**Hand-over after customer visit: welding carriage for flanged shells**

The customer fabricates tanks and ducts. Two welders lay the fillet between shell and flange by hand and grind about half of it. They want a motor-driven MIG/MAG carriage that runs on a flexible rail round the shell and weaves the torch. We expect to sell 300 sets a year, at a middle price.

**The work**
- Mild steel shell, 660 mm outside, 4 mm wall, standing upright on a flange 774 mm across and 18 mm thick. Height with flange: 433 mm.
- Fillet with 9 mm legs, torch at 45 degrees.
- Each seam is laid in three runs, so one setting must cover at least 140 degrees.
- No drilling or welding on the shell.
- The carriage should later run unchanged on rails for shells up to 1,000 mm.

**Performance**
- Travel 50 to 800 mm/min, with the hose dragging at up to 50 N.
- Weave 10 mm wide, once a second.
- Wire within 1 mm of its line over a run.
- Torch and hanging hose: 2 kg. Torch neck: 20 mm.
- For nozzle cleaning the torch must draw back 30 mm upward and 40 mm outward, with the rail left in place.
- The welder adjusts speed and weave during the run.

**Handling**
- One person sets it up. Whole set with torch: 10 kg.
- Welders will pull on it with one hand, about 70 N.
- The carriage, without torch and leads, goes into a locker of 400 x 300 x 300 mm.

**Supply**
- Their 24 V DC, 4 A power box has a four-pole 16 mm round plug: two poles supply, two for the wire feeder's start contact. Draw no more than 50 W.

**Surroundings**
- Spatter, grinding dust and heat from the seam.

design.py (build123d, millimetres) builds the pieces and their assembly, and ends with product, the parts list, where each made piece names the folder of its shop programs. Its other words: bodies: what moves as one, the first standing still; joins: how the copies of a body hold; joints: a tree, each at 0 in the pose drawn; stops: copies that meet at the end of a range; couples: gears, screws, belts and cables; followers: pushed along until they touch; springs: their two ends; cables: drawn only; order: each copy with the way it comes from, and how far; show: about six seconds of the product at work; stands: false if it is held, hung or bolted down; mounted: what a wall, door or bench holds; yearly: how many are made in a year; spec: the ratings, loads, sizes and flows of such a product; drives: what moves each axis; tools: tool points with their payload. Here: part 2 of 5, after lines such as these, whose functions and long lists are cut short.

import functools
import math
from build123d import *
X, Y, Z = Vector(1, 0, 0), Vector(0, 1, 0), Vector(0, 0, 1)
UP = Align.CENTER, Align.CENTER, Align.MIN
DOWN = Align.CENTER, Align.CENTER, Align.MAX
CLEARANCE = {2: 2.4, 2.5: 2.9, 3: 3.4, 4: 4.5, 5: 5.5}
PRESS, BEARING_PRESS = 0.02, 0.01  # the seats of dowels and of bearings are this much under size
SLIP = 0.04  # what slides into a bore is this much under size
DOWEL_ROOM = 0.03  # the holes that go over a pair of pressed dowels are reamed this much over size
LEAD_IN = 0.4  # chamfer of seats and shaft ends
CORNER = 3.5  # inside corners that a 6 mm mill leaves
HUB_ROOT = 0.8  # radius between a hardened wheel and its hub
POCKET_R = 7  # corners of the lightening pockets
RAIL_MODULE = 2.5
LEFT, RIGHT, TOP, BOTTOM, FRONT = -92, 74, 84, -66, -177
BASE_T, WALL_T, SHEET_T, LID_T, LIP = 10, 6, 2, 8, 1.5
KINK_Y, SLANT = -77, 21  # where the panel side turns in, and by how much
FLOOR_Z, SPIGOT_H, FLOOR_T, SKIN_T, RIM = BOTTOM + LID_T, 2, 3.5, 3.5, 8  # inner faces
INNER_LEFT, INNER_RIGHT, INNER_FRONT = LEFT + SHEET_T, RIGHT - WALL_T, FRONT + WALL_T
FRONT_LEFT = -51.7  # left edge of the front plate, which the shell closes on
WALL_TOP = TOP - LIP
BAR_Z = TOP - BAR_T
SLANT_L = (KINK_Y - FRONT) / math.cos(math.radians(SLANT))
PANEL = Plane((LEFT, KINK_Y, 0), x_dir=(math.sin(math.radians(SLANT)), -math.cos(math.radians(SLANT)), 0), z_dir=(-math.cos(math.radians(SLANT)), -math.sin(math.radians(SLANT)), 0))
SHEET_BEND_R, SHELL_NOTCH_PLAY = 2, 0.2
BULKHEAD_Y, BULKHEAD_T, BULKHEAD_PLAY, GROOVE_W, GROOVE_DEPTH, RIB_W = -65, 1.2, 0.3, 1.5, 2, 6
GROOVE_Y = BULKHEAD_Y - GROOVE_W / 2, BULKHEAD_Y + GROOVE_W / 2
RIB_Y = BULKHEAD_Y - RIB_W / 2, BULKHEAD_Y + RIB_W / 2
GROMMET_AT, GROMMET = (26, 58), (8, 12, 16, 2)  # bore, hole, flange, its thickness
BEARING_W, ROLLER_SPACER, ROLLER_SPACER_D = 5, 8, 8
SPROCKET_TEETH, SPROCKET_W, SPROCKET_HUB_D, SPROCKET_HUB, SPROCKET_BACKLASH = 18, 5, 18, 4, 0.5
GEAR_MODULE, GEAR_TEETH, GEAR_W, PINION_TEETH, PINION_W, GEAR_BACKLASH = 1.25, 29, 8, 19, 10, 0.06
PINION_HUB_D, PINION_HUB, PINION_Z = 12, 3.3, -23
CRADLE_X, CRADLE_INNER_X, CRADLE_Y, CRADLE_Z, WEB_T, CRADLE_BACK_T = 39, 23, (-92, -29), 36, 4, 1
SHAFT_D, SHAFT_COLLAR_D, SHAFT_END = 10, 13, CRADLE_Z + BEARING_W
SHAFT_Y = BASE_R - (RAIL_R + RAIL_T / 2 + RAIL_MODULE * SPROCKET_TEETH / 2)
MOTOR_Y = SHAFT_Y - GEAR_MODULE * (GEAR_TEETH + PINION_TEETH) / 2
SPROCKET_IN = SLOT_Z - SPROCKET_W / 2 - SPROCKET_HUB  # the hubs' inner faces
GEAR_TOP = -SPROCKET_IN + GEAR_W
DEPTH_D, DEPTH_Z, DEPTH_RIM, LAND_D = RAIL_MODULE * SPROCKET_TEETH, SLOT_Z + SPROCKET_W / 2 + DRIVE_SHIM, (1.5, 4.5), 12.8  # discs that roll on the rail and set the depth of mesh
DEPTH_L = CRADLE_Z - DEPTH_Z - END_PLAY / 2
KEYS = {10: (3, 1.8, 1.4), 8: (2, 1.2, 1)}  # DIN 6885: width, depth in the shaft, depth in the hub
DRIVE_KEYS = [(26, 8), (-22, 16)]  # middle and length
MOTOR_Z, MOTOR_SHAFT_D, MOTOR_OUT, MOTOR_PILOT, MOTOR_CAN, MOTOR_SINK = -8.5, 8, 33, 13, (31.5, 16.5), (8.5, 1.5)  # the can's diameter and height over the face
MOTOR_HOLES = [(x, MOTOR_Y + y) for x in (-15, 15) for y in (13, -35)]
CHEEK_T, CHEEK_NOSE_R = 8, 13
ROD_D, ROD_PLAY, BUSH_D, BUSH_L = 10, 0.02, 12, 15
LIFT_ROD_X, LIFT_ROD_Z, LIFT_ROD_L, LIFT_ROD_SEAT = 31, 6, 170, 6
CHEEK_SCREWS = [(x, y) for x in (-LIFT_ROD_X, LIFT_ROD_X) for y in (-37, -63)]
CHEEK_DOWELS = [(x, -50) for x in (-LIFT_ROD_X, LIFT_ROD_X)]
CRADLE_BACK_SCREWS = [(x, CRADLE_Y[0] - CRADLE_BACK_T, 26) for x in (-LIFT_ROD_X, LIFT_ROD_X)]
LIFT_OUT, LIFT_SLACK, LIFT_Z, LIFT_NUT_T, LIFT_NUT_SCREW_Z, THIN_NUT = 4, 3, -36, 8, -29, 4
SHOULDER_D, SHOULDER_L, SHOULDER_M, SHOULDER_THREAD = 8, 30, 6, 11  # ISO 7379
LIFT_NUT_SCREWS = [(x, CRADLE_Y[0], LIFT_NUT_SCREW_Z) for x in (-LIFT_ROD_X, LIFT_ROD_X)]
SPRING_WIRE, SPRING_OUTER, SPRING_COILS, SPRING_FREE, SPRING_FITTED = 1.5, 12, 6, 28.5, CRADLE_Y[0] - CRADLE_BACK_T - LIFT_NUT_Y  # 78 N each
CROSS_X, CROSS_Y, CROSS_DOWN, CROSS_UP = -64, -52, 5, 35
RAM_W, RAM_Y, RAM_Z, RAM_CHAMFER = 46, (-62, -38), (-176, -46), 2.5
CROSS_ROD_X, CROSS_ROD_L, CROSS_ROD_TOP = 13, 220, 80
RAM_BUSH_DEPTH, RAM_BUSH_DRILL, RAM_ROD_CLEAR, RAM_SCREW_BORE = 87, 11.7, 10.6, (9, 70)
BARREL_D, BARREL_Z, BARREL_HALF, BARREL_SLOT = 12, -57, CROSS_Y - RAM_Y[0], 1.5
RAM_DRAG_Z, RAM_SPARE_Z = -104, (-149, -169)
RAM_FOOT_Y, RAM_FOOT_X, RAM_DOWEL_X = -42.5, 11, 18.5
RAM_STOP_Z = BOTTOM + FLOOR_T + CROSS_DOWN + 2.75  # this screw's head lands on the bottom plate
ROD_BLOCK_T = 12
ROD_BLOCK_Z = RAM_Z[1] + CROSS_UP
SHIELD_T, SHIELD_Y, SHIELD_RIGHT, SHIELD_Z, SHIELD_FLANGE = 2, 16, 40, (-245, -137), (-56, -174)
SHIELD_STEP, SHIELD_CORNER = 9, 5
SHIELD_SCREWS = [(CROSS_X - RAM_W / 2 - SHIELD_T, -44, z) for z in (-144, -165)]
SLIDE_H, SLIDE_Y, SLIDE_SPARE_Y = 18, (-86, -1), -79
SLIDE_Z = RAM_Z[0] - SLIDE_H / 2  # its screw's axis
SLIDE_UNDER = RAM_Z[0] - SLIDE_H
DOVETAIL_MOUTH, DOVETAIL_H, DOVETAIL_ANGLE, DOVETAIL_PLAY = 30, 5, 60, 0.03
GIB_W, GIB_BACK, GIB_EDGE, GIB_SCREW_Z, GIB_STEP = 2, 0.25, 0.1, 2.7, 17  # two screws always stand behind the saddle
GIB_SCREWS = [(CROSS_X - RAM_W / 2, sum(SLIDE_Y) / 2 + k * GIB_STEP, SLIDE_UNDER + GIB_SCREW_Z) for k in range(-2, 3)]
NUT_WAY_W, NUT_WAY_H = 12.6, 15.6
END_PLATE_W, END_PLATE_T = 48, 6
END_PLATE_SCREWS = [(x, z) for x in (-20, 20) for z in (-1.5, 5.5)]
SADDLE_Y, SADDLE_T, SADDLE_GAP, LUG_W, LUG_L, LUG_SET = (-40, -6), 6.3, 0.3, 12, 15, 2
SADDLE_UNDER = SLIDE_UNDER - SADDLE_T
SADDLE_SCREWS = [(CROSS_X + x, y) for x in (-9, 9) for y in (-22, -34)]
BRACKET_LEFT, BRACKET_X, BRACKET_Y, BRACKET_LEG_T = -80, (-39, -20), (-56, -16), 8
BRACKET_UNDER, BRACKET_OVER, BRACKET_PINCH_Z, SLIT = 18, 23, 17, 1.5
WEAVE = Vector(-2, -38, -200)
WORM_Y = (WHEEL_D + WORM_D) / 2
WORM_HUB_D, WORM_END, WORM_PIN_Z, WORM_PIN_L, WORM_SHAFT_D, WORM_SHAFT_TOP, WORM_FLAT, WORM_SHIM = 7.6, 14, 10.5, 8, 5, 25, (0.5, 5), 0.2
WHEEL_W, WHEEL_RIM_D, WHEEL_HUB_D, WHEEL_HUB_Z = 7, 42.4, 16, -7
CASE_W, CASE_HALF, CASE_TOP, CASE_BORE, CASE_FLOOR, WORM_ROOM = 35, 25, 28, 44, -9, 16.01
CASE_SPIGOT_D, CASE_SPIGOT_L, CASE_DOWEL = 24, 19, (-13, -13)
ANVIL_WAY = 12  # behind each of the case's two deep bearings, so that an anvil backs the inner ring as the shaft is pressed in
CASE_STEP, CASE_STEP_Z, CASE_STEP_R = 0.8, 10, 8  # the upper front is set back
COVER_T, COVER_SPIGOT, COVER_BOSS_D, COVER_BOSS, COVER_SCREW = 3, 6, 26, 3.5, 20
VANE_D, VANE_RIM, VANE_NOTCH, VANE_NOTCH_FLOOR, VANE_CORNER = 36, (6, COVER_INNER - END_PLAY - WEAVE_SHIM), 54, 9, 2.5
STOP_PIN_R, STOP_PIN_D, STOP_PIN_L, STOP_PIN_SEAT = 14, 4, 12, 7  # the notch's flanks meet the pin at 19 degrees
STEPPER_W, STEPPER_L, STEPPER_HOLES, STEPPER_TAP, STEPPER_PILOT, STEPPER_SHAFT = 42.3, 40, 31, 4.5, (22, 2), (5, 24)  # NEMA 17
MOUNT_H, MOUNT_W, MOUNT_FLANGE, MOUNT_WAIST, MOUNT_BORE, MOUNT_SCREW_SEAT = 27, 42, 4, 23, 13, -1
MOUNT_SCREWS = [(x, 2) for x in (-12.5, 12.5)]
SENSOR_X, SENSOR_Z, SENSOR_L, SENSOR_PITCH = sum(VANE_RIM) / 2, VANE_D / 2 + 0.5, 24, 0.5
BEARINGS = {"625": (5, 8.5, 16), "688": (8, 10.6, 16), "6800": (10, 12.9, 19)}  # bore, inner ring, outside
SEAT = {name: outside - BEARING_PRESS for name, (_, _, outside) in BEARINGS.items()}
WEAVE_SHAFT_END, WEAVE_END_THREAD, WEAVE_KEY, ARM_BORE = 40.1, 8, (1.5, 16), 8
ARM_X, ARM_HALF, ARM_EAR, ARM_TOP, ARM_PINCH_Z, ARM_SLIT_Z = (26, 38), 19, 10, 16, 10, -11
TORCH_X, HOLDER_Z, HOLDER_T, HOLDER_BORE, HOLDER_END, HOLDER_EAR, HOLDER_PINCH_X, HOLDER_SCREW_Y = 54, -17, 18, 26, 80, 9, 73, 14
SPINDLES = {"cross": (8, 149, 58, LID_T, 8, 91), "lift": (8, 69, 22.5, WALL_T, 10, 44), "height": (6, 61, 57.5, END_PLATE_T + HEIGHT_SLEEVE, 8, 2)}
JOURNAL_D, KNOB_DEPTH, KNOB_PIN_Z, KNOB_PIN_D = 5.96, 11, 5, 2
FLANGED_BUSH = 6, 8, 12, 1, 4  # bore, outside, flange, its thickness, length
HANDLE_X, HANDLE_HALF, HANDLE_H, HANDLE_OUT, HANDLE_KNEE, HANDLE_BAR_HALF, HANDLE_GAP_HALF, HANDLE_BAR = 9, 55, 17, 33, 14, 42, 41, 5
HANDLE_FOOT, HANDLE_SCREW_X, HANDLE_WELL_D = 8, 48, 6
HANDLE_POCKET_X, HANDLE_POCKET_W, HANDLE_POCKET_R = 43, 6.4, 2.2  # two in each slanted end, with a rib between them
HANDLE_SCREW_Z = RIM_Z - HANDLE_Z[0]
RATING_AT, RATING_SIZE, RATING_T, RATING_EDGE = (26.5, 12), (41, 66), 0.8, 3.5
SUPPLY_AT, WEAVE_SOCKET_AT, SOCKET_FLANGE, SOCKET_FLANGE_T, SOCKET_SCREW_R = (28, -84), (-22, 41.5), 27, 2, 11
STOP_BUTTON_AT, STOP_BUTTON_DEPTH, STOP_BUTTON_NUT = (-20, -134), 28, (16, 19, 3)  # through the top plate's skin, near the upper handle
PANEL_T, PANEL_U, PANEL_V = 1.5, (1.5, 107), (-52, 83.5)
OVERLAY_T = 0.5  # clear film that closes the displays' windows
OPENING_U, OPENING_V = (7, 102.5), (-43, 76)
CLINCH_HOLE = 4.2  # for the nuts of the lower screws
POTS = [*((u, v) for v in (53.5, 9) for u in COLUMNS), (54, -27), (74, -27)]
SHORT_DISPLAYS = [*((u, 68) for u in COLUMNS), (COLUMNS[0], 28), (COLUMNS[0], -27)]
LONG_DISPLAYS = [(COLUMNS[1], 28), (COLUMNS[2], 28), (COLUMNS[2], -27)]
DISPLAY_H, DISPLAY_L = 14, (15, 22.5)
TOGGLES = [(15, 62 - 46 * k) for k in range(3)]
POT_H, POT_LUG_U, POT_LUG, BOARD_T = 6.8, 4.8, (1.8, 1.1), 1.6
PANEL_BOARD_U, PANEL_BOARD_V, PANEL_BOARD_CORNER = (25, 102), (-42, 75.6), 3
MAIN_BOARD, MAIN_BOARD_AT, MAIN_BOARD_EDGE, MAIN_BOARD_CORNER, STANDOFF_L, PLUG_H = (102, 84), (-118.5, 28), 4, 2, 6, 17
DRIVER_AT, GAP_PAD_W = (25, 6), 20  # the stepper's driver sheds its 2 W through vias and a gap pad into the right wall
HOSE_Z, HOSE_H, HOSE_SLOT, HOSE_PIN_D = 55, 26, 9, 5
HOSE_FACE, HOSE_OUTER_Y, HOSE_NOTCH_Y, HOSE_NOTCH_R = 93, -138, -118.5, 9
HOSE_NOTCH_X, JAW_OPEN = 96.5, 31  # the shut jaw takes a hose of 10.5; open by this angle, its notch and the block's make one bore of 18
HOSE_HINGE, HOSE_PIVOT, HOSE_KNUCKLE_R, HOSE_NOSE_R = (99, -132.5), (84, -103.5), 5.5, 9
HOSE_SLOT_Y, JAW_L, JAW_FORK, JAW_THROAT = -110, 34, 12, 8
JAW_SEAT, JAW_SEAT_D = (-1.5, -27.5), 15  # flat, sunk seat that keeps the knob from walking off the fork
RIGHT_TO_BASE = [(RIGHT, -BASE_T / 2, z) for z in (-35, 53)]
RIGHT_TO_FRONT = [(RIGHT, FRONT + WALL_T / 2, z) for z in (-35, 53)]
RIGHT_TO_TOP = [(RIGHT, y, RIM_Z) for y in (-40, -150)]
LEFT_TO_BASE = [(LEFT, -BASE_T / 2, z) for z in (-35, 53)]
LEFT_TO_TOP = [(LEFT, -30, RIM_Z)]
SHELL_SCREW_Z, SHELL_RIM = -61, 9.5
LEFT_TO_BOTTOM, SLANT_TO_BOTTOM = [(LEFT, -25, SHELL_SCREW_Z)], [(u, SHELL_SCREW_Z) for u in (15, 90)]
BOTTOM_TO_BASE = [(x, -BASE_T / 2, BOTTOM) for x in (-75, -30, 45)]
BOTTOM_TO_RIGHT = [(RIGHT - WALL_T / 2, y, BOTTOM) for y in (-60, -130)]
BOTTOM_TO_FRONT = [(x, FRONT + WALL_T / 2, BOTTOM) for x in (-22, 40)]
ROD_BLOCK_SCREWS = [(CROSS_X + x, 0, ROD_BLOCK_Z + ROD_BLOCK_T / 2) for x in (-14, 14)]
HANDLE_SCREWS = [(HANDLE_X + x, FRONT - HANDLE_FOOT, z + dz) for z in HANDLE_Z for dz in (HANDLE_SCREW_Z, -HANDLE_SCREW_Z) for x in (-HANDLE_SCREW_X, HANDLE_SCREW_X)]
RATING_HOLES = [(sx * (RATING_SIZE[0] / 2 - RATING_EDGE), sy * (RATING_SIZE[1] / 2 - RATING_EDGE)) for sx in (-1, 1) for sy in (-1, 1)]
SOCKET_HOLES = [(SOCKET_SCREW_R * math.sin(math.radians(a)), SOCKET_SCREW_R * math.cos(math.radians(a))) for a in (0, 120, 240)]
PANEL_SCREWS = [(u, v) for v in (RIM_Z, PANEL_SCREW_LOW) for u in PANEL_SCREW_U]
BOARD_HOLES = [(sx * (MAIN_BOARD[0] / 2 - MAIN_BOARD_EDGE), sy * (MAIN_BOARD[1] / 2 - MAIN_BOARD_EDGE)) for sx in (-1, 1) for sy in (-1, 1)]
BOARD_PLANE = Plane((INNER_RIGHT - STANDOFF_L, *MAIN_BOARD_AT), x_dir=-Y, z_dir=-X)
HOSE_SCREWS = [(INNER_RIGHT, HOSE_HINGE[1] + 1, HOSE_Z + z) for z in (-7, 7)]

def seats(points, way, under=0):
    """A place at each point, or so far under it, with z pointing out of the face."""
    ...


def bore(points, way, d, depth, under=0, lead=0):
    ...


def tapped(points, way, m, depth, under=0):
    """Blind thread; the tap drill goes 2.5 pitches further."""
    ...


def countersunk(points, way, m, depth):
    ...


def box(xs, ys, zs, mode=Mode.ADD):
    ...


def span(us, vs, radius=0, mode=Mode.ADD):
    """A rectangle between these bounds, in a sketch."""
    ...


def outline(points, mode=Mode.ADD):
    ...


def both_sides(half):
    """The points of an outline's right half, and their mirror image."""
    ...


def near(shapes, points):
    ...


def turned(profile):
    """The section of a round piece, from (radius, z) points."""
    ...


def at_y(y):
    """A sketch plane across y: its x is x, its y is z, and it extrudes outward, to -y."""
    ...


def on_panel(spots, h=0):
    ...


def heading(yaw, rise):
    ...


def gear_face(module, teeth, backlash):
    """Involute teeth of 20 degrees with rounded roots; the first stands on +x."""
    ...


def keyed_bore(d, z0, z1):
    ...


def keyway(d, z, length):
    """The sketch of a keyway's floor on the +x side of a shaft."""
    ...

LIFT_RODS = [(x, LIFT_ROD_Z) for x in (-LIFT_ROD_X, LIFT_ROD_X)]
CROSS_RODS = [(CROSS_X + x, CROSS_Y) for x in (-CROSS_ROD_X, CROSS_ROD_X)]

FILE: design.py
# ---------------------------------------------------------------- housing
def plan(back, left=0, right=0, front=0):
    """The housing's plan from y = back, drawn in by so much on the left and slanted side, the right and the front."""
    tan, cos = math.tan(math.radians(SLANT)), math.cos(math.radians(SLANT))
    kink = KINK_Y + left * math.tan(math.radians(SLANT / 2))
    nose = LEFT + left / cos + (KINK_Y - FRONT - front) * tan
    return [(RIGHT - right, back), (LEFT + left, back), (LEFT + left, kink), (nose, FRONT + front), (RIGHT - right, FRONT + front)]


def spigot_plan():
    """What stands inside the four walls and locates them."""
    return plan(-BASE_T, SHEET_T, WALL_T, WALL_T)


def make_top_plate():
    under = TOP - LID_T
    with BuildPart() as top:
        with BuildSketch(Plane.XY.offset(WALL_TOP)):
            outline(plan(-BASE_T))
        extrude(amount=LIP)
        with BuildSketch(Plane.XY.offset(under)) as rim:
            outline(spigot_plan())
            fillet(near(rim.vertices(), [spigot_plan()[2]]), SHEET_BEND_R)
        extrude(amount=LID_T - LIP)
        with BuildSketch(Plane.XY.offset(under)):  # lightening pockets
            for ys in ((INNER_FRONT + RIM + 2, RIB_Y[0]), (RIB_Y[1], -BASE_T - RIM)):
                span((CROSS_X + RAM_W / 2, INNER_RIGHT - RIM - 2), ys, POCKET_R)
        extrude(amount=LID_T - SKIN_T, mode=Mode.SUBTRACT)
        box((INNER_LEFT, INNER_RIGHT), GROOVE_Y, (under, under + GROOVE_DEPTH), Mode.SUBTRACT)
        bore([(x, y, under) for x, y in CROSS_RODS], -Z, ROD_D, CROSS_ROD_TOP - under + 0.2, lead=LEAD_IN)
        bore([(CROSS_X, CROSS_Y, under)], -Z, FLANGED_BUSH[1], LID_T, lead=LEAD_IN)
        bore([(*SUPPLY_AT, TOP)], Z, 16, LID_T)  # GX16 socket
        bore([(*STOP_BUTTON_AT, TOP)], Z, STOP_BUTTON_NUT[0] + 0.2, LID_T)
        bore([(SUPPLY_AT[0] + x, SUPPLY_AT[1] + y, TOP) for x, y in SOCKET_HOLES], Z, 2, LID_T)
        tapped(RIGHT_TO_TOP, X, 3, 7, under=WALL_T)
        tapped(LEFT_TO_TOP, -X, 3, 7, under=SHEET_T)
        tapped(HANDLE_SCREWS[:2], -Y, 3, 7, under=HANDLE_FOOT + WALL_T)
        tapped(on_panel(PANEL_SCREWS[:2]), PANEL.z_dir, 3, 7.5, under=SHEET_T)
    return top.part


def make_bottom_plate():
    with BuildPart() as bottom:
        with BuildSketch(Plane.XY.offset(BOTTOM)) as sole:  # the shell comes down over its left edges
            outline(plan(0, SHEET_T))
            fillet(near(sole.vertices(), [spigot_plan()[2]]), SHEET_BEND_R)
        extrude(amount=LID_T)
        with BuildSketch(Plane.XY.offset(FLOOR_Z)) as spigot:
            outline(spigot_plan())
            fillet(near(spigot.vertices(), [spigot_plan()[2]]), SHEET_BEND_R)
        extrude(amount=SPIGOT_H)
        with BuildSketch(Plane.XY.offset(BOTTOM + FLOOR_T)) as pocket:
            outline(plan(-BASE_T - 4, SHEET_T + SHELL_RIM, WALL_T + 4, WALL_T + 4))
            span((LEFT, RIGHT), RIB_Y, mode=Mode.SUBTRACT)
            fillet(pocket.vertices(), POCKET_R - 1.5)
        extrude(amount=LID_T, mode=Mode.SUBTRACT)
        box((INNER_LEFT, INNER_RIGHT), GROOVE_Y, (FLOOR_Z + SPIGOT_H - GROOVE_DEPTH, FLOOR_Z + SPIGOT_H), Mode.SUBTRACT)
        with BuildSketch(Plane.XY.offset(BOTTOM)):  # the ram passes here
            span((CROSS_X - RAM_W / 2 - 0.5, CROSS_X + RAM_W / 2 + 0.5), (RAM_Y[0] - 0.5, RAM_Y[1] + 0.5), CORNER)
        extrude(amount=LID_T + SPIGOT_H, mode=Mode.SUBTRACT)
        bore(BOTTOM_TO_BASE + BOTTOM_TO_RIGHT + BOTTOM_TO_FRONT, -Z, CLEARANCE[3], LID_T)
        tapped(LEFT_TO_BOTTOM, -X, 3, 7, under=SHEET_T)
        tapped(on_panel(SLANT_TO_BOTTOM), PANEL.z_dir, 3, 7, under=SHEET_T)
    return bottom.part


def make_bulkhead():
    """Flat, with x and the carriage's z; the cradle slides through its window."""
    play = BULKHEAD_PLAY
    with BuildPart() as bulkhead:
        with BuildSketch():
            span((INNER_LEFT + play / 2, INNER_RIGHT - play / 2), (FLOOR_Z + SPIGOT_H - GROOVE_DEPTH, TOP - LID_T + GROOVE_DEPTH - play), 1)
            RectangleRounded(2 * (CRADLE_X + play), 2 * (CRADLE_Z + CHEEK_T + play), 0.5, mode=Mode.SUBTRACT)
            with Locations(GROMMET_AT):
                Circle(GROMMET[1] / 2, mode=Mode.SUBTRACT)
        extrude(amount=BULKHEAD_T)
    return bulkhead.part


def make_front_plate():
    with BuildPart() as front:
        box((FRONT_LEFT, INNER_RIGHT), (FRONT, INNER_FRONT), (FLOOR_Z, WALL_TOP))
        with BuildSketch(at_y(INNER_FRONT)):  # lightening pockets
            span((-20, 2), (-22, 24), POCKET_R)
            span((-6, 58), (50, 64), POCKET_R - 0.5)
        extrude(amount=WALL_T / 2, mode=Mode.SUBTRACT)
        bore([(x, INNER_FRONT, z) for x, z in LIFT_RODS], Y, ROD_D, LIFT_ROD_L - LIFT_ROD_SEAT + INNER_FRONT + BASE_T + 0.2, lead=LEAD_IN)
        bore([(0, INNER_FRONT, LIFT_Z)], Y, FLANGED_BUSH[1], WALL_T, lead=LEAD_IN)
        bore([(WEAVE_SOCKET_AT[0], FRONT, WEAVE_SOCKET_AT[1])], -Y, 12, WALL_T)  # GX12 socket
        bore([(WEAVE_SOCKET_AT[0] + x, FRONT, WEAVE_SOCKET_AT[1] + z) for x, z in SOCKET_HOLES], -Y, 2, WALL_T)
        bore([(RATING_AT[0] + x, FRONT, RATING_AT[1] + z) for x, z in RATING_HOLES], -Y, 2.5, WALL_T)
        bore(HANDLE_SCREWS[:2], -Y, CLEARANCE[3], WALL_T, under=HANDLE_FOOT)
        bore(HANDLE_SCREWS[2:], -Y, 3, WALL_T, under=HANDLE_FOOT)
        tapped(RIGHT_TO_FRONT, X, 3, 7, under=WALL_T)
        tapped(BOTTOM_TO_FRONT, -Z, 3, 9, under=LID_T)
    return front.part


def make_right_plate():
    with BuildPart() as right:
        with BuildSketch(Plane.YZ.offset(INNER_RIGHT)) as side:
            outline([(0, FLOOR_Z), (0, BAR_Z), (-BASE_T, BAR_Z), (-BASE_T, WALL_TOP), (FRONT, WALL_TOP), (FRONT, FLOOR_Z)])
            with Locations((1.75 - BASE_T, BAR_Z)):
                Circle(1.75, mode=Mode.SUBTRACT)  # relief for the clamp bar's corner
        extrude(amount=WALL_T)
        with BuildSketch(Plane.YZ.offset(INNER_RIGHT)):  # lightening pockets
            span((-55, -14), (-46, 70), POCKET_R)
            span((-159, -78), (-45, MAIN_BOARD_AT[1] + DRIVER_AT[1] - GAP_PAD_W / 2 - 1), POCKET_R)
            span((-122, -78), (44, 70), POCKET_R)
        extrude(amount=WALL_T / 2, mode=Mode.SUBTRACT)
        bore(RIGHT_TO_BASE + RIGHT_TO_FRONT + RIGHT_TO_TOP, X, CLEARANCE[3], WALL_T)
        bore([BOARD_PLANE.from_local_coords(p) for p in BOARD_HOLES], -X, 3, WALL_T, under=STANDOFF_L)
        countersunk(HOSE_SCREWS, -X, 4, WALL_T)
        tapped(BOTTOM_TO_RIGHT, -Z, 3, 9, under=LID_T)
    return right.part


def make_left_shell():
    outer, inner = plan(0)[1:4], plan(0, SHEET_T)[1:3]
    tip = PANEL.from_local_coords((SLANT_L, 0, -SHEET_T))
    with BuildPart() as shell:
        with BuildSketch(Plane.XY.offset(BOTTOM)) as section:
            outline([*outer, (tip.X, tip.Y), *inner[::-1]])
            fillet(near(section.vertices(), [outer[1]]), SHEET_BEND_R + SHEET_T)
            fillet(near(section.vertices(), [inner[1]]), SHEET_BEND_R)
        extrude(amount=WALL_TOP - BOTTOM)
        box((LEFT, INNER_LEFT), (-BASE_T - SHELL_NOTCH_PLAY, 0), (BAR_Z - SHELL_NOTCH_PLAY, TOP), Mode.SUBTRACT)
        with BuildSketch(PANEL):
            span(OPENING_U, OPENING_V, 3)
        extrude(amount=-SHEET_T, mode=Mode.SUBTRACT)
        bore(LEFT_TO_BASE + LEFT_TO_TOP + LEFT_TO_BOTTOM, -X, CLEARANCE[3], SHEET_T)
        bore(on_panel(PANEL_SCREWS[:2] + SLANT_TO_BOTTOM), PANEL.z_dir, CLEARANCE[3], SHEET_T)
        bore(on_panel(PANEL_SCREWS[2:]), PANEL.z_dir, CLINCH_HOLE, SHEET_T)
    return shell.part


def panel_face():
    with BuildSketch() as face:
        span(PANEL_U, PANEL_V, 2)
        for spots, d in ((TOGGLES, 12.2), (POTS, 7.3), (PANEL_SCREWS, CLEARANCE[3])):
            with Locations(*spots):
                Circle(d / 2, mode=Mode.SUBTRACT)
    return face.sketch


def make_control_panel():
    with BuildPart() as panel:
        extrude(panel_face(), amount=PANEL_T)
        with BuildSketch():
            for spots, length in zip((SHORT_DISPLAYS, LONG_DISPLAYS), DISPLAY_L):
                with Locations(*spots):
                    RectangleRounded(DISPLAY_H + 0.5, length + 0.5, 0.5)
        extrude(amount=PANEL_T, mode=Mode.SUBTRACT)
    return panel.part


def make_panel_overlay():
    with BuildPart() as overlay:
        extrude(panel_face(), amount=OVERLAY_T)
    return overlay.part


def make_rating_plate():
    with BuildPart() as plate:
        with BuildSketch():
            RectangleRounded(*RATING_SIZE, 1.5)
            with Locations(*RATING_HOLES):
                Circle(CLEARANCE[2.5] / 2, mode=Mode.SUBTRACT)
        extrude(amount=RATING_T)
    return plate.part


def make_handle():
    screws = [(x, -HANDLE_OUT, z) for x in (-HANDLE_SCREW_X, HANDLE_SCREW_X) for z in (-HANDLE_SCREW_Z, HANDLE_SCREW_Z)]
    half = [(HANDLE_GAP_HALF, HANDLE_BAR - HANDLE_OUT), (HANDLE_GAP_HALF, 0), (HANDLE_HALF, 0), (HANDLE_HALF, -HANDLE_KNEE), (HANDLE_BAR_HALF, -HANDLE_OUT)]
    with BuildPart() as handle:
        with BuildSketch() as bridge:
            outline(both_sides(half))
            fillet(near(bridge.vertices(), [half[0], (-half[0][0], half[0][1])]), CORNER)  # round inside corners
        extrude(amount=HANDLE_H / 2, both=True)
        with BuildSketch(at_y(-HANDLE_KNEE)):
            with GridLocations(2 * HANDLE_HALF, 2 * HANDLE_SCREW_Z, 2, 2):
                RectangleRounded(2 * (HANDLE_HALF - HANDLE_POCKET_X), HANDLE_POCKET_W, HANDLE_POCKET_R)
        extrude(amount=HANDLE_OUT, mode=Mode.SUBTRACT)
        bore(screws, -Y, HANDLE_WELL_D, HANDLE_OUT - HANDLE_FOOT)
        bore(screws, -Y, CLEARANCE[3], HANDLE_OUT)
    return handle.part


def make_hose_block():
    (hx, hy), (px, py) = HOSE_HINGE, HOSE_PIVOT
    with BuildPart() as block:
        with BuildSketch() as body:
            outline([(RIGHT, HOSE_OUTER_Y), (HOSE_FACE, HOSE_OUTER_Y), (HOSE_FACE, py + HOSE_NOSE_R), (RIGHT, py + HOSE_NOSE_R)])
            fillet(body.vertices().group_by(Axis.Y)[-1], HOSE_NOSE_R)
            with Locations((HOSE_NOTCH_X, HOSE_NOTCH_Y)):
                Circle(HOSE_NOTCH_R, mode=Mode.SUBTRACT)
        extrude(amount=HOSE_H / 2, both=True)
        with BuildSketch():  # the tongue that the jaw turns on
            with Locations((hx, hy)):
                Circle(HOSE_KNUCKLE_R)
            outline([(HOSE_FACE, HOSE_OUTER_Y), (hx, HOSE_OUTER_Y), (hx, hy + HOSE_KNUCKLE_R), (HOSE_NOTCH_X, HOSE_NOTCH_Y), (HOSE_FACE, HOSE_NOTCH_Y)])
            with Locations((HOSE_NOTCH_X, HOSE_NOTCH_Y)):
                Circle(HOSE_NOTCH_R, mode=Mode.SUBTRACT)
        extrude(amount=HOSE_SLOT / 2 - 0.1, both=True)
        box((RIGHT, HOSE_FACE), (HOSE_SLOT_Y, 0), (-HOSE_SLOT / 2 + 1, HOSE_SLOT / 2 - 1), Mode.SUBTRACT)
        bore([(px, py, HOSE_H / 2), (hx, hy, HOSE_H / 2)], Z, HOSE_PIN_D - PRESS, HOSE_H)
        tapped([(x, y, z - HOSE_Z) for x, y, z in HOSE_SCREWS], -X, 4, 11, under=WALL_T)
    return block.part


def make_hose_jaw():
    """About its hinge, swung right open."""
    r, notch = HOSE_KNUCKLE_R, (Vector(HOSE_HINGE) - Vector(HOSE_NOTCH_X, HOSE_NOTCH_Y)).rotate(Axis.Z, JAW_OPEN)
    with BuildPart() as jaw:
        with BuildSketch():
            Circle(r)
            outline([(-r, 0), (-r, -JAW_L + JAW_FORK), (-r + 3, -JAW_L), (r - 1, -JAW_L), (r, -JAW_L + JAW_FORK), (r, 0)])
            with Locations(notch):
                Circle(HOSE_NOTCH_R, mode=Mode.SUBTRACT)
        extrude(amount=HOSE_H / 2, both=True)
        for ys in ((-JAW_THROAT, r), (-JAW_L, -JAW_L + JAW_FORK)):
            box((-r, r), ys, (-HOSE_SLOT / 2, HOSE_SLOT / 2), Mode.SUBTRACT)
        bore([(-r, JAW_SEAT[1], 0)], -X, JAW_SEAT_D, JAW_SEAT[0] + r)
        bore([(0, 0, HOSE_H / 2)], Z, HOSE_PIN_D + 0.1, HOSE_H)
    return jaw.part


def make_main_board():
    with BuildPart() as board:
        with BuildSketch():
            RectangleRounded(*MAIN_BOARD, MAIN_BOARD_CORNER)
            with Locations(*BOARD_HOLES):
                Circle(1.6, mode=Mode.SUBTRACT)
        extrude(amount=BOARD_T)
    return board.part


def make_panel_board():
    with BuildPart() as board:
        with BuildSketch():
            span(PANEL_BOARD_U, PANEL_BOARD_V, PANEL_BOARD_CORNER)
            with Locations(*POTS), Locations((-POT_LUG_U, 0), (POT_LUG_U, 0)):
                SlotOverall(*POT_LUG, rotation=90, mode=Mode.SUBTRACT)  # for the potentiometers' lugs
        extrude(amount=BOARD_T)
    return board.part


# ---------------------------------------------------------------- travel drive
MOTOR_SCREWS = [(x, y, MOTOR_Z - WEB_T) for x, y in MOTOR_HOLES]


def make_cradle():
    length = CRADLE_Y[1] - CRADLE_Y[0]
    with BuildPart() as cradle:
        box((-CRADLE_X, CRADLE_X), CRADLE_Y, (-CRADLE_Z, CRADLE_Z))
        for zs in ((MOTOR_Z, CRADLE_Z), (-CRADLE_Z, MOTOR_Z - WEB_T)):
            box((-CRADLE_INNER_X, CRADLE_INNER_X), CRADLE_Y, zs, Mode.SUBTRACT)
        bore([(0, MOTOR_Y, MOTOR_Z)], Z, MOTOR_PILOT, WEB_T, lead=0.3)  # centres the gearbox on the lower cheek's bearing
        bore(MOTOR_SCREWS, -Z, *MOTOR_SINK)
        bore(MOTOR_SCREWS, -Z, CLEARANCE[4], WEB_T)
        for way, y in ((-Y, CRADLE_Y[0]), (Y, CRADLE_Y[1])):
            bore([(x, y, z) for x, z in LIFT_RODS], way, BUSH_D, length, lead=LEAD_IN)
        for side in (1, -1):
            tapped([(x, y, side * CRADLE_Z) for x, y in CHEEK_SCREWS], Z * side, 4, 9)
            bore([(x, y, side * CRADLE_Z) for x, y in CHEEK_DOWELS], Z * side, 4 - PRESS, 6, lead=LEAD_IN)
        tapped(LIFT_NUT_SCREWS, -Y, SHOULDER_M, SHOULDER_THREAD + 2)
        tapped(CRADLE_BACK_SCREWS, -Y, 3, 6, under=CRADLE_BACK_T)
    return cradle.part

def make_cradle_back():
    """Flat, with x and the carriage's z; it closes the cradle's channels toward the boards."""
    holes = [([(0, MOTOR_Z + MOTOR_CAN[1])], MOTOR_CAN[0] + 0.6), (LIFT_RODS, ROD_D + 1),
             ([(x, z) for x, _, z in LIFT_NUT_SCREWS], SHOULDER_D + 0.4), ([(x, z) for x, _, z in CRADLE_BACK_SCREWS], CLEARANCE[3])]
    with BuildPart() as back:
        with BuildSketch():
            RectangleRounded(2 * CRADLE_X, 2 * (CRADLE_Z + CHEEK_T), 2)
            for spots, d in holes:
                with Locations(*spots):
                    Circle(d / 2, mode=Mode.SUBTRACT)
        extrude(amount=CRADLE_BACK_T)
    return back.part


def make_cheek():
    """Stands on z = 0, the face that lies on the cradle."""
    with BuildPart() as cheek:
        with BuildSketch() as plate:
            half = [(CRADLE_X, CRADLE_Y[0]), (CRADLE_X, CRADLE_Y[1]), (CHEEK_NOSE_R - 5, SHAFT_Y + CHEEK_NOSE_R)]
            outline(both_sides(half))
            fillet(plate.vertices(), 5)
        extrude(amount=CHEEK_T)
        with BuildSketch():  # lightening pocket
            span((-CRADLE_X + 5, CRADLE_X - 5), (CRADLE_Y[0] + 4, -70), POCKET_R)
        extrude(amount=CHEEK_T - 2.5, mode=Mode.SUBTRACT)
        for y, name in ((SHAFT_Y, "6800"), (MOTOR_Y, "688")):
            bore([(0, y, 0)], -Z, SEAT[name], BEARING_W, lead=LEAD_IN)
            bore([(0, y, 0)], -Z, BEARINGS[name][2] - 3, CHEEK_T)
        countersunk([(x, y, CHEEK_T) for x, y in CHEEK_SCREWS], Z, 4, CHEEK_T)
        bore([(x, y, 0) for x, y in CHEEK_DOWELS], -Z, 4 + DOWEL_ROOM, CHEEK_T, lead=LEAD_IN)
    return cheek.part


def make_lift_nut():
    ear = SPRING_OUTER / 2 + 0.5
    with BuildPart() as nut:
        with BuildSketch(at_y(0)) as plate:
            outline(both_sides([(LIFT_ROD_X + ear, LIFT_NUT_SCREW_Z + ear), (LIFT_ROD_X + ear, LIFT_NUT_SCREW_Z - ear), (7, LIFT_Z - 7)]))
            fillet(plate.vertices(), 4)
        extrude(amount=LIFT_NUT_T)
        bore([(0, 0, LIFT_Z)], Y, SPINDLES["lift"][0], LIFT_NUT_T)
        bore([(x, 0, z) for x, _, z in LIFT_NUT_SCREWS], Y, SHOULDER_D + 0.2, LIFT_NUT_T)
    return nut.part


def make_mesh_spring():
    return make_ring(SPRING_OUTER - 2 * SPRING_WIRE, SPRING_OUTER, SPRING_FITTED)


def depth_disc_profile():
    (low, high), hub = DEPTH_RIM, SPROCKET_HUB_D / 2
    return [(0, DEPTH_L), (LAND_D / 2, DEPTH_L), (LAND_D / 2, high), (DEPTH_D / 2 - LEAD_IN, high), (DEPTH_D / 2, high - LEAD_IN), (DEPTH_D / 2, low + LEAD_IN), (DEPTH_D / 2 - LEAD_IN, low), (hub, low), (hub, 0), (0, 0)]


def make_depth_disc():
    """Idles beside a sprocket, as large as its pitch circle; the rim reaches past the slots, the land bears on the bearing's inner ring."""
    with BuildPart() as disc:
        revolve(turned(depth_disc_profile()), Axis.Z)
        fillet(disc.edges().filter_by_position(Axis.Z, DEPTH_RIM[0], DEPTH_RIM[0]).sort_by(SortBy.LENGTH)[0], HUB_ROOT)
        bore([(0, 0, DEPTH_L)], Z, SHAFT_D + SLIP, DEPTH_L, lead=LEAD_IN)
        bore([(0, 0, 0)], -Z, SHAFT_D + SLIP, 1, lead=LEAD_IN)
    return disc.part


def shaft_profile(lo, hi, collar, end_d=SHAFT_D, end_from=None):
    """A 10 mm shaft from lo to hi with a collar between two heights; its upper end may be a little smaller."""
    r, e, c, big = SHAFT_D / 2, end_d / 2, LEAD_IN, SHAFT_COLLAR_D / 2
    step = [(r, end_from - 0.3), (r - 0.3, end_from), (e, end_from)] if end_from else []
    return [(0, lo), (r - c, lo), (r, lo + c), (r, collar[0]), (big, collar[0]), (big, collar[1]), (r, collar[1]), *step, (e, hi - c), (e - c, hi), (0, hi)]


DRIVE_SHAFT = shaft_profile(-SHAFT_END, SHAFT_END, (GEAR_TOP, SPROCKET_IN))


def make_drive_shaft():
    with BuildPart() as shaft:
        revolve(turned(DRIVE_SHAFT), Axis.Z)
        for z, length in DRIVE_KEYS:
            extrude(keyway(SHAFT_D, z, length), amount=KEYS[SHAFT_D][1], mode=Mode.SUBTRACT)
    return shaft.part


def spur_gear(module, teeth, backlash, width, bore_d, hub_d=0, hub=0):
    with BuildPart() as gear:
        extrude(gear_face(module, teeth, backlash), amount=width)
        if hub:
            Cylinder(hub_d / 2, width + hub, align=UP)
            fillet(gear.edges().filter_by_position(Axis.Z, width, width).sort_by(SortBy.LENGTH)[-1], HUB_ROOT)
        keyed_bore(bore_d, 0, width + hub)
    return gear.part


SPROCKET = RAIL_MODULE, SPROCKET_TEETH, SPROCKET_BACKLASH, SPROCKET_W, SHAFT_D, SPROCKET_HUB_D, SPROCKET_HUB
DRIVE_GEAR = GEAR_MODULE, GEAR_TEETH, GEAR_BACKLASH, GEAR_W, SHAFT_D
PINION = GEAR_MODULE, PINION_TEETH, GEAR_BACKLASH, PINION_W, MOTOR_SHAFT_D, PINION_HUB_D, PINION_HUB


def make_sprocket():
    return spur_gear(*SPROCKET)


def make_drive_gear():
    return spur_gear(*DRIVE_GEAR)


def make_pinion():
    return spur_gear(*PINION)


# ---------------------------------------------------------------- slides
RAM_X = CROSS_X - RAM_W / 2, CROSS_X + RAM_W / 2
RAM_FOOT = [(CROSS_X + x, RAM_FOOT_Y, RAM_Z[0]) for x in (-RAM_FOOT_X, RAM_FOOT_X)]
RAM_DOWELS = [(CROSS_X + x, RAM_FOOT_Y, RAM_Z[0]) for x in (-RAM_DOWEL_X, RAM_DOWEL_X)]
RAM_STOP = CROSS_X + CROSS_ROD_X, RAM_Y[1], RAM_STOP_Z
ROD_SET_SCREWS = [(x, RAM_Y[0], ROD_BLOCK_Z + ROD_BLOCK_T / 2) for x, _ in CROSS_RODS]


def make_rod_block():
    top = ROD_BLOCK_Z + ROD_BLOCK_T
    with BuildPart() as block:
        box(RAM_X, (RAM_Y[0], -BASE_T), (ROD_BLOCK_Z, top))
        with BuildSketch(Plane.XY.offset(ROD_BLOCK_Z)):
            span((RAM_X[0] + 7, RAM_X[1] - 7), (-42, -27), CORNER)
        extrude(amount=ROD_BLOCK_T, mode=Mode.SUBTRACT)
        bore([(x, y, top) for x, y in CROSS_RODS], Z, ROD_D, ROD_BLOCK_T, lead=LEAD_IN)
        bore([(CROSS_X, CROSS_Y, top)], Z, RAM_SCREW_BORE[0], ROD_BLOCK_T)
        bore(ROD_SET_SCREWS, -Y, 4, CROSS_Y - RAM_Y[0])
        tapped(ROD_BLOCK_SCREWS, Y, 4, 11, under=BASE_T)
    return block.part


def make_ram():
    top, length = RAM_Z[1], RAM_Z[1] - RAM_Z[0]
    with BuildPart() as ram:
        box(RAM_X, RAM_Y, RAM_Z)
        chamfer(ram.edges().filter_by(Axis.Z), RAM_CHAMFER)
        bore([(x, y, top) for x, y in CROSS_RODS], Z, BUSH_D, RAM_BUSH_DEPTH, lead=LEAD_IN)
        bore([(x, y, top) for x, y in CROSS_RODS], Z, RAM_BUSH_DRILL, RAM_BUSH_DEPTH + 0.5)  # room under the reamer
        bore([(x, y, top) for x, y in CROSS_RODS], Z, RAM_ROD_CLEAR, length)
        bore([(CROSS_X, CROSS_Y, top)], Z, *RAM_SCREW_BORE)
        bore([(CROSS_X, RAM_Y[0], BARREL_Z)], -Y, BARREL_D, 2 * BARREL_HALF, lead=LEAD_IN)
        bore([(x, RAM_Y[0], z) for x, _ in CROSS_RODS for z in RAM_SPARE_Z], -Y, 5, CROSS_Y - RAM_Y[0])  # M5 for accessories
        bore([(RAM_X[0], CROSS_Y, RAM_DRAG_Z)], -X, 4, RAM_W / 2 - CROSS_ROD_X)
        bore([RAM_STOP], Y, 3, RAM_Y[1] - CROSS_Y)
        tapped(SHIELD_SCREWS, -X, 3, 7, under=SHIELD_T)
        tapped(RAM_FOOT, -Z, 4, 9)
        bore(RAM_DOWELS, -Z, 3 - PRESS, 5, lead=LEAD_IN)
    return ram.part


def make_barrel_nut():
    """The floor of its bore puts the thread under the screw, and the slot shows which way the thread runs."""
    with BuildPart() as nut:
        Cylinder((BARREL_D - SLIP) / 2, 2 * BARREL_HALF)
        chamfer(nut.edges().filter_by(GeomType.CIRCLE), LEAD_IN)
        bore([(0, BARREL_D / 2, 0)], Y, SPINDLES["cross"][0], BARREL_D)
        box((-BARREL_SLOT / 2, BARREL_SLOT / 2), (-BARREL_D, BARREL_D), (-BARREL_HALF, BARREL_SLOT - BARREL_HALF), Mode.SUBTRACT)
    return nut.part


def flank(z):
    """Half the width of the slide base's dovetail at this height."""
    return DOVETAIL_MOUTH / 2 + (z - SLIDE_UNDER) / math.tan(math.radians(DOVETAIL_ANGLE))


def dovetail():
    """Half-widths at the slide's underside and at the dovetail's top, and that top's height."""
    return flank(SLIDE_UNDER), flank(SLIDE_UNDER + DOVETAIL_H), SLIDE_UNDER + DOVETAIL_H


def make_slide_base():
    mouth, root, roof = dovetail()
    mounts = [(x, y, roof) for x, y, _ in RAM_FOOT] + [(x, SLIDE_SPARE_Y, roof) for x, _, _ in RAM_FOOT]
    with BuildPart() as base:
        box(RAM_X, SLIDE_Y, (SLIDE_UNDER, RAM_Z[0]))
        with BuildSketch(at_y(SLIDE_Y[1])):
            outline([(CROSS_X - mouth, SLIDE_UNDER), (CROSS_X + mouth, SLIDE_UNDER), (CROSS_X + root, roof), (CROSS_X - root, roof)])
            span((CROSS_X - NUT_WAY_W / 2, CROSS_X + NUT_WAY_W / 2), (SLIDE_UNDER, SLIDE_UNDER + NUT_WAY_H))
        extrude(amount=SLIDE_Y[1] - SLIDE_Y[0], mode=Mode.SUBTRACT)
        bore(mounts, -Z, 7.4, 5)
        bore(mounts, -Z, CLEARANCE[4], SLIDE_H)
        bore(RAM_DOWELS, Z, 3 + DOWEL_ROOM, 5.5, lead=LEAD_IN)
        bore(GIB_SCREWS, -X, 3, RAM_W / 2 - mouth)
        for way, y in ((-Y, SLIDE_Y[0]), (Y, SLIDE_Y[1])):
            tapped([(CROSS_X + x, y, SLIDE_Z + z) for x, z in END_PLATE_SCREWS], way, 3, 7)
    return base.part


def make_end_plate():
    with BuildPart() as plate:
        with BuildSketch():
            RectangleRounded(END_PLATE_W, SLIDE_H, 1)
        extrude(amount=END_PLATE_T)
        bore([(0, 0, END_PLATE_T)], Z, FLANGED_BUSH[1], END_PLATE_T, lead=LEAD_IN)
        bore([(x, z, END_PLATE_T) for x, z in END_PLATE_SCREWS], Z, CLEARANCE[3], END_PLATE_T)
    return plate.part


def gib_section():
    """(x, z) of a strip that lies in the left flank."""
    low, high = SLIDE_UNDER + GIB_EDGE, SLIDE_UNDER + DOVETAIL_H - GIB_EDGE
    return [(CROSS_X - flank(z) + GIB_BACK + x, z) for x, z in ((0, low), (GIB_W, low), (GIB_W, high), (0, high))]


def make_gib():
    """Its screws wedge the saddle up against the slide base's two lands; the end plates hold it in."""
    with BuildPart() as gib:
        with BuildSketch(at_y(SLIDE_Y[1] - GIB_EDGE)):
            outline(gib_section())
        extrude(amount=SLIDE_Y[1] - SLIDE_Y[0] - 2 * GIB_EDGE)
    return gib.part


def saddle_dovetail():
    """(x, z) of its corners: the two at the deck, then the two at the top."""
    deck, roof = SLIDE_UNDER - DOVETAIL_PLAY, SLIDE_UNDER + DOVETAIL_H - SADDLE_GAP
    left, right = (lambda z: CROSS_X - flank(z) + GIB_BACK + GIB_W + DOVETAIL_PLAY), (lambda z: CROSS_X + flank(z) - DOVETAIL_PLAY)
    return [(left(deck), deck), (right(deck), deck), (right(roof), roof), (left(roof), roof)]


def make_saddle():
    (_, deck), _, (_, roof), _ = saddle_dovetail()
    lug = SADDLE_Y[0] + LUG_SET, SADDLE_Y[0] + LUG_SET + LUG_L
    with BuildPart() as saddle:
        box(RAM_X, SADDLE_Y, (SADDLE_UNDER, deck))
        with BuildSketch(at_y(SADDLE_Y[1])):
            outline(saddle_dovetail())
        extrude(amount=SADDLE_Y[1] - SADDLE_Y[0])
        box((CROSS_X - LUG_W / 2, CROSS_X + LUG_W / 2), lug, (roof, SLIDE_Z + LUG_W / 2))
        bore([(CROSS_X, lug[0], SLIDE_Z)], -Y, SPINDLES["height"][0], LUG_L)
        bore([(x, y, SADDLE_UNDER) for x, y in SADDLE_SCREWS], -Z, 4, roof - SADDLE_UNDER)
    return saddle.part


BRACKET_PINCH = sum(BRACKET_X) / 2, BRACKET_Y[0], WEAVE.Z + BRACKET_PINCH_Z


def make_bracket():
    """Hangs under the saddle and clamps the weave case by its spigot; a dowel keeps the case upright."""
    leg = SADDLE_UNDER - BRACKET_LEG_T, SADDLE_UNDER
    with BuildPart() as bracket:
        box((BRACKET_LEFT, BRACKET_X[0]), BRACKET_Y, leg)
        box(BRACKET_X, BRACKET_Y, (WEAVE.Z - BRACKET_UNDER, WEAVE.Z + BRACKET_OVER))
        bore([(BRACKET_X[1], WEAVE.Y, WEAVE.Z)], X, CASE_SPIGOT_D, BRACKET_X[1] - BRACKET_X[0], lead=LEAD_IN)
        box(BRACKET_X, (WEAVE.Y - SLIT / 2, WEAVE.Y + SLIT / 2), (WEAVE.Z + BRACKET_UNDER / 2, WEAVE.Z + BRACKET_OVER), Mode.SUBTRACT)
        bore([(BRACKET_X[1], WEAVE.Y + CASE_DOWEL[0], WEAVE.Z + CASE_DOWEL[1])], X, 3, 5.5, lead=LEAD_IN)
        bore([BRACKET_PINCH], -Y, 5, BRACKET_Y[1] - BRACKET_Y[0])
        bore([BRACKET_PINCH], -Y, CLEARANCE[5], WEAVE.Y - BRACKET_Y[0])
        bore([(x, y, leg[0]) for x, y in SADDLE_SCREWS], -Z, CLEARANCE[4], BRACKET_LEG_T)
    return bracket.part


def make_heat_shield():
    x, t, r = RAM_X[0], SHIELD_T, SHEET_BEND_R
    with BuildPart() as shield:
        with BuildSketch(Plane.XY.offset(SHIELD_FLANGE[1])) as section:
            outline([(x, SHIELD_FLANGE[0]), (x, SHIELD_Y), (SHIELD_RIGHT, SHIELD_Y), (SHIELD_RIGHT, SHIELD_Y + t), (x - t, SHIELD_Y + t), (x - t, SHIELD_FLANGE[0])])
            fillet(near(section.vertices(), [(x - t, SHIELD_Y + t)]), r + t)
            fillet(near(section.vertices(), [(x, SHIELD_Y)]), r)
        extrude(amount=SHIELD_Z[1] - SHIELD_FLANGE[1])
        box((x + SHIELD_STEP, SHIELD_RIGHT), (SHIELD_Y, SHIELD_Y + t), SHIELD_Z)
        fillet(shield.edges().filter_by(Axis.Y).group_by(Axis.Z)[0], SHIELD_CORNER)
        bore(SHIELD_SCREWS, -X, CLEARANCE[3], t)
    return shield.part


# ---------------------------------------------------------------- weave unit and torch holder
COVER_HOLES = [(y, z) for y in (-COVER_SCREW, COVER_SCREW) for z in (-COVER_SCREW, COVER_SCREW)]
STEPPER_SCREWS = [(x, y) for x in (-STEPPER_HOLES / 2, STEPPER_HOLES / 2) for y in (-STEPPER_HOLES / 2, STEPPER_HOLES / 2)]
WORM_ENDS = -WORM_END - BEARING_W, WORM_END + BEARING_W  # the bearings' outer faces
ANVIL_MOUTHS = [((-CASE_W / 2 - CASE_SPIGOT_L, 0, 0), -X), ((0, WORM_Y, -CASE_HALF), -Z)]
VANE_Z = WHEEL_W / 2, VANE_RIM[1]
STOP_PIN_AT = tuple(heading(180 + VANE_NOTCH / 2, 0) * STOP_PIN_R)[:2]


def make_weave_case():
    w, back = CASE_W / 2, WORM_Y + CASE_W / 2
    worm, mount = [(0, WORM_Y, CASE_TOP)], [(x, WORM_Y + y, -CASE_HALF) for x, y in MOUNT_SCREWS]
    with BuildPart() as case:
        box((-w, w), (-CASE_HALF, back), (-CASE_HALF, CASE_TOP))
        chamfer(case.edges().filter_by(Axis.X), 1.5)
        with BuildSketch(Plane.YZ):
            span((-2 * CASE_HALF, CASE_STEP - CASE_HALF), (CASE_STEP_Z - CASE_STEP_R, CASE_TOP + CASE_STEP_R), CASE_STEP_R)
        extrude(amount=w, both=True, mode=Mode.SUBTRACT)
        with Locations(*seats([(-w, 0, 0)], -X)):
            Cylinder((CASE_SPIGOT_D - SLIP) / 2, CASE_SPIGOT_L, align=UP)
        bore([(-w, *CASE_DOWEL)], -X, 3 - PRESS, 5, lead=LEAD_IN)
        bore([(w, 0, 0)], X, CASE_BORE, w - CASE_FLOOR, lead=LEAD_IN)
        bore([(CASE_FLOOR, 0, 0)], X, SEAT["6800"], BEARING_W, lead=LEAD_IN)
        bore([(CASE_FLOOR, 0, 0)], X, BEARINGS["6800"][2] - 3, BEARING_W + 1.5)
        bore(worm, Z, WORM_ROOM, CASE_TOP - WORM_ENDS[0], lead=LEAD_IN)  # both bearings slide in, H7
        bore(worm, Z, BEARINGS["625"][2] - 3, CASE_TOP - WORM_ENDS[0] + 1.5)
        for mouth, way in ANVIL_MOUTHS:
            bore([mouth], way, ANVIL_WAY, CASE_HALF, lead=LEAD_IN)  # reamed for a core plug
        bore(mount, -Z, 6, CASE_HALF + MOUNT_SCREW_SEAT)
        bore(mount, -Z, CLEARANCE[3], CASE_HALF + CASE_TOP)
        tapped([(w, y, z) for y, z in COVER_HOLES], X, 3, 6)
        bore([(SENSOR_X, 0, CASE_TOP)], Z, 5, CASE_TOP - SENSOR_Z)
        bore([(0, back, 0)], Y, 5, w)  # grease port
    return case.part


def make_motor_mount():
    """z = 0 lies on the case. Its spigot shuts the worm's bearings in, through a shim that is chosen to leave no end play."""
    with BuildPart() as mount:
        with Locations((0, 0, MOUNT_H)):
            Box(MOUNT_W, MOUNT_W, MOUNT_FLANGE, align=DOWN)
        chamfer(mount.edges().filter_by(Axis.Z), 3)
        Box(CASE_W, MOUNT_WAIST, MOUNT_H, align=UP)
        Cylinder((WORM_ROOM - SLIP) / 2, CASE_TOP - WORM_ENDS[1] - WORM_SHIM, align=DOWN)
        bore([(0, 0, MOUNT_H)], Z, STEPPER_PILOT[0] + 0.1, STEPPER_PILOT[1] + 0.5, lead=LEAD_IN)
        bore([(0, 0, MOUNT_H)], Z, MOUNT_BORE, MOUNT_H + CASE_TOP)
        bore([(x, y, MOUNT_H) for x, y in STEPPER_SCREWS], Z, CLEARANCE[3], MOUNT_FLANGE)
        tapped([(x, y, 0) for x, y in MOUNT_SCREWS], -Z, 3, 7)
    return mount.part


def make_weave_cover():
    """z = 0 lies on the case."""
    seat = SEAT["6800"]
    top = COVER_T + COVER_BOSS
    with BuildPart() as cover:
        Box(2 * CASE_HALF, 2 * CASE_HALF, COVER_T, align=UP)
        chamfer(cover.edges().filter_by(Axis.Z), 1.5)
        Cylinder(COVER_BOSS_D / 2, top, align=UP)
        Cylinder((CASE_BORE - SLIP) / 2, COVER_SPIGOT, align=DOWN)
        bore([(0, 0, -COVER_SPIGOT)], -Z, seat, BEARING_W, lead=LEAD_IN)
        bore([(0, 0, top)], Z, seat, BEARING_W, lead=LEAD_IN)  # lip seal
        bore([(0, 0, top)], Z, BEARINGS["6800"][2] - 3, top + COVER_SPIGOT)
        bore([(*STOP_PIN_AT, -COVER_SPIGOT)], -Z, STOP_PIN_D - PRESS, STOP_PIN_SEAT, lead=LEAD_IN)
        bore([(y, z, COVER_T) for y, z in COVER_HOLES], Z, CLEARANCE[3], COVER_T)
    return cover.part


def worm_shaft_profile():
    r, lo, hi = WORM_SHAFT_D / 2, WORM_ENDS[0], WORM_SHAFT_TOP
    return [(0, lo), (r - LEAD_IN, lo), (r, lo + LEAD_IN), (r, hi - LEAD_IN), (r - LEAD_IN, hi), (0, hi)]


def make_worm_shaft():
    r = WORM_SHAFT_D / 2
    with BuildPart() as shaft:
        revolve(turned(worm_shaft_profile()), Axis.Z)
        box((r - WORM_FLAT[0], r), (-r, r), (WORM_SHAFT_TOP - WORM_FLAT[1], WORM_SHAFT_TOP), Mode.SUBTRACT)
        bore([(r, 0, WORM_PIN_Z)], X, KNOB_PIN_D, WORM_SHAFT_D)
    return shaft.part


def make_home_vane():
    """In the wheel's frame, where the sensor stands at +y."""
    floor = VANE_NOTCH_FLOOR / math.cos(math.radians(VANE_NOTCH / 2))
    notch = [tuple(heading(180 + a, 0) * r)[:2] for a, r in ((0, floor), (0, VANE_D), (VANE_NOTCH, VANE_D), (VANE_NOTCH, floor))]
    with BuildPart() as vane:
        with BuildSketch(Plane.XY.offset(VANE_RIM[0])) as rim:
            Circle(VANE_D / 2)
            outline(notch, Mode.SUBTRACT)
            fillet(near(rim.vertices(), [notch[0], notch[3]]), VANE_CORNER)
        extrude(amount=VANE_RIM[1] - VANE_RIM[0])
        with Locations((0, 0, VANE_Z[0])):
            Cylinder(WHEEL_HUB_D / 2, VANE_RIM[0] - VANE_Z[0], align=UP)
        keyed_bore(SHAFT_D, *VANE_Z)
    return vane.part


WEAVE_SHAFT = shaft_profile(CASE_FLOOR - BEARING_W, WEAVE_SHAFT_END, (CASE_FLOOR, WHEEL_HUB_Z), ARM_BORE - SLIP, ARM_X[0] - WEAVE.X)


def make_weave_shaft():
    with BuildPart() as shaft:
        revolve(turned(WEAVE_SHAFT), Axis.Z)
        extrude(keyway(SHAFT_D, *WEAVE_KEY), amount=KEYS[SHAFT_D][1], mode=Mode.SUBTRACT)
        tapped([(0, 0, WEAVE_SHAFT_END)], Z, 4, WEAVE_END_THREAD)
    return shaft.part


ARM_SCREWS = [(ARM_X[0], y, HOLDER_Z) for y in (-HOLDER_SCREW_Y, HOLDER_SCREW_Y)]
ARM_PINCH = sum(ARM_X) / 2, -ARM_EAR, ARM_PINCH_Z


def make_swing_arm():
    thick = ARM_X[1] - ARM_X[0]
    half = [(ARM_HALF, HOLDER_Z - HOLDER_T / 2), (ARM_HALF, HOLDER_Z + 6), (ARM_EAR, -2), (ARM_EAR, ARM_TOP)]
    with BuildPart() as arm:
        with BuildSketch(Plane.YZ.offset(ARM_X[0])) as plate:
            outline(both_sides(half))
            fillet(near(plate.vertices(), [(-ARM_EAR, -2), (ARM_EAR, -2)]), POCKET_R)
        extrude(amount=thick)
        bore([(ARM_X[0], 0, 0)], -X, ARM_BORE, thick, lead=0.3)
        box(ARM_X, (-SLIT / 2, SLIT / 2), (ARM_SLIT_Z, ARM_TOP), Mode.SUBTRACT)
        bore([ARM_PINCH], -Y, 5, 2 * ARM_EAR)
        bore([ARM_PINCH], -Y, CLEARANCE[5], ARM_EAR)
        countersunk(ARM_SCREWS, -X, 4, thick)
    return arm.part


HOLDER_PINCH = HOLDER_PINCH_X, -HOLDER_EAR, HOLDER_Z
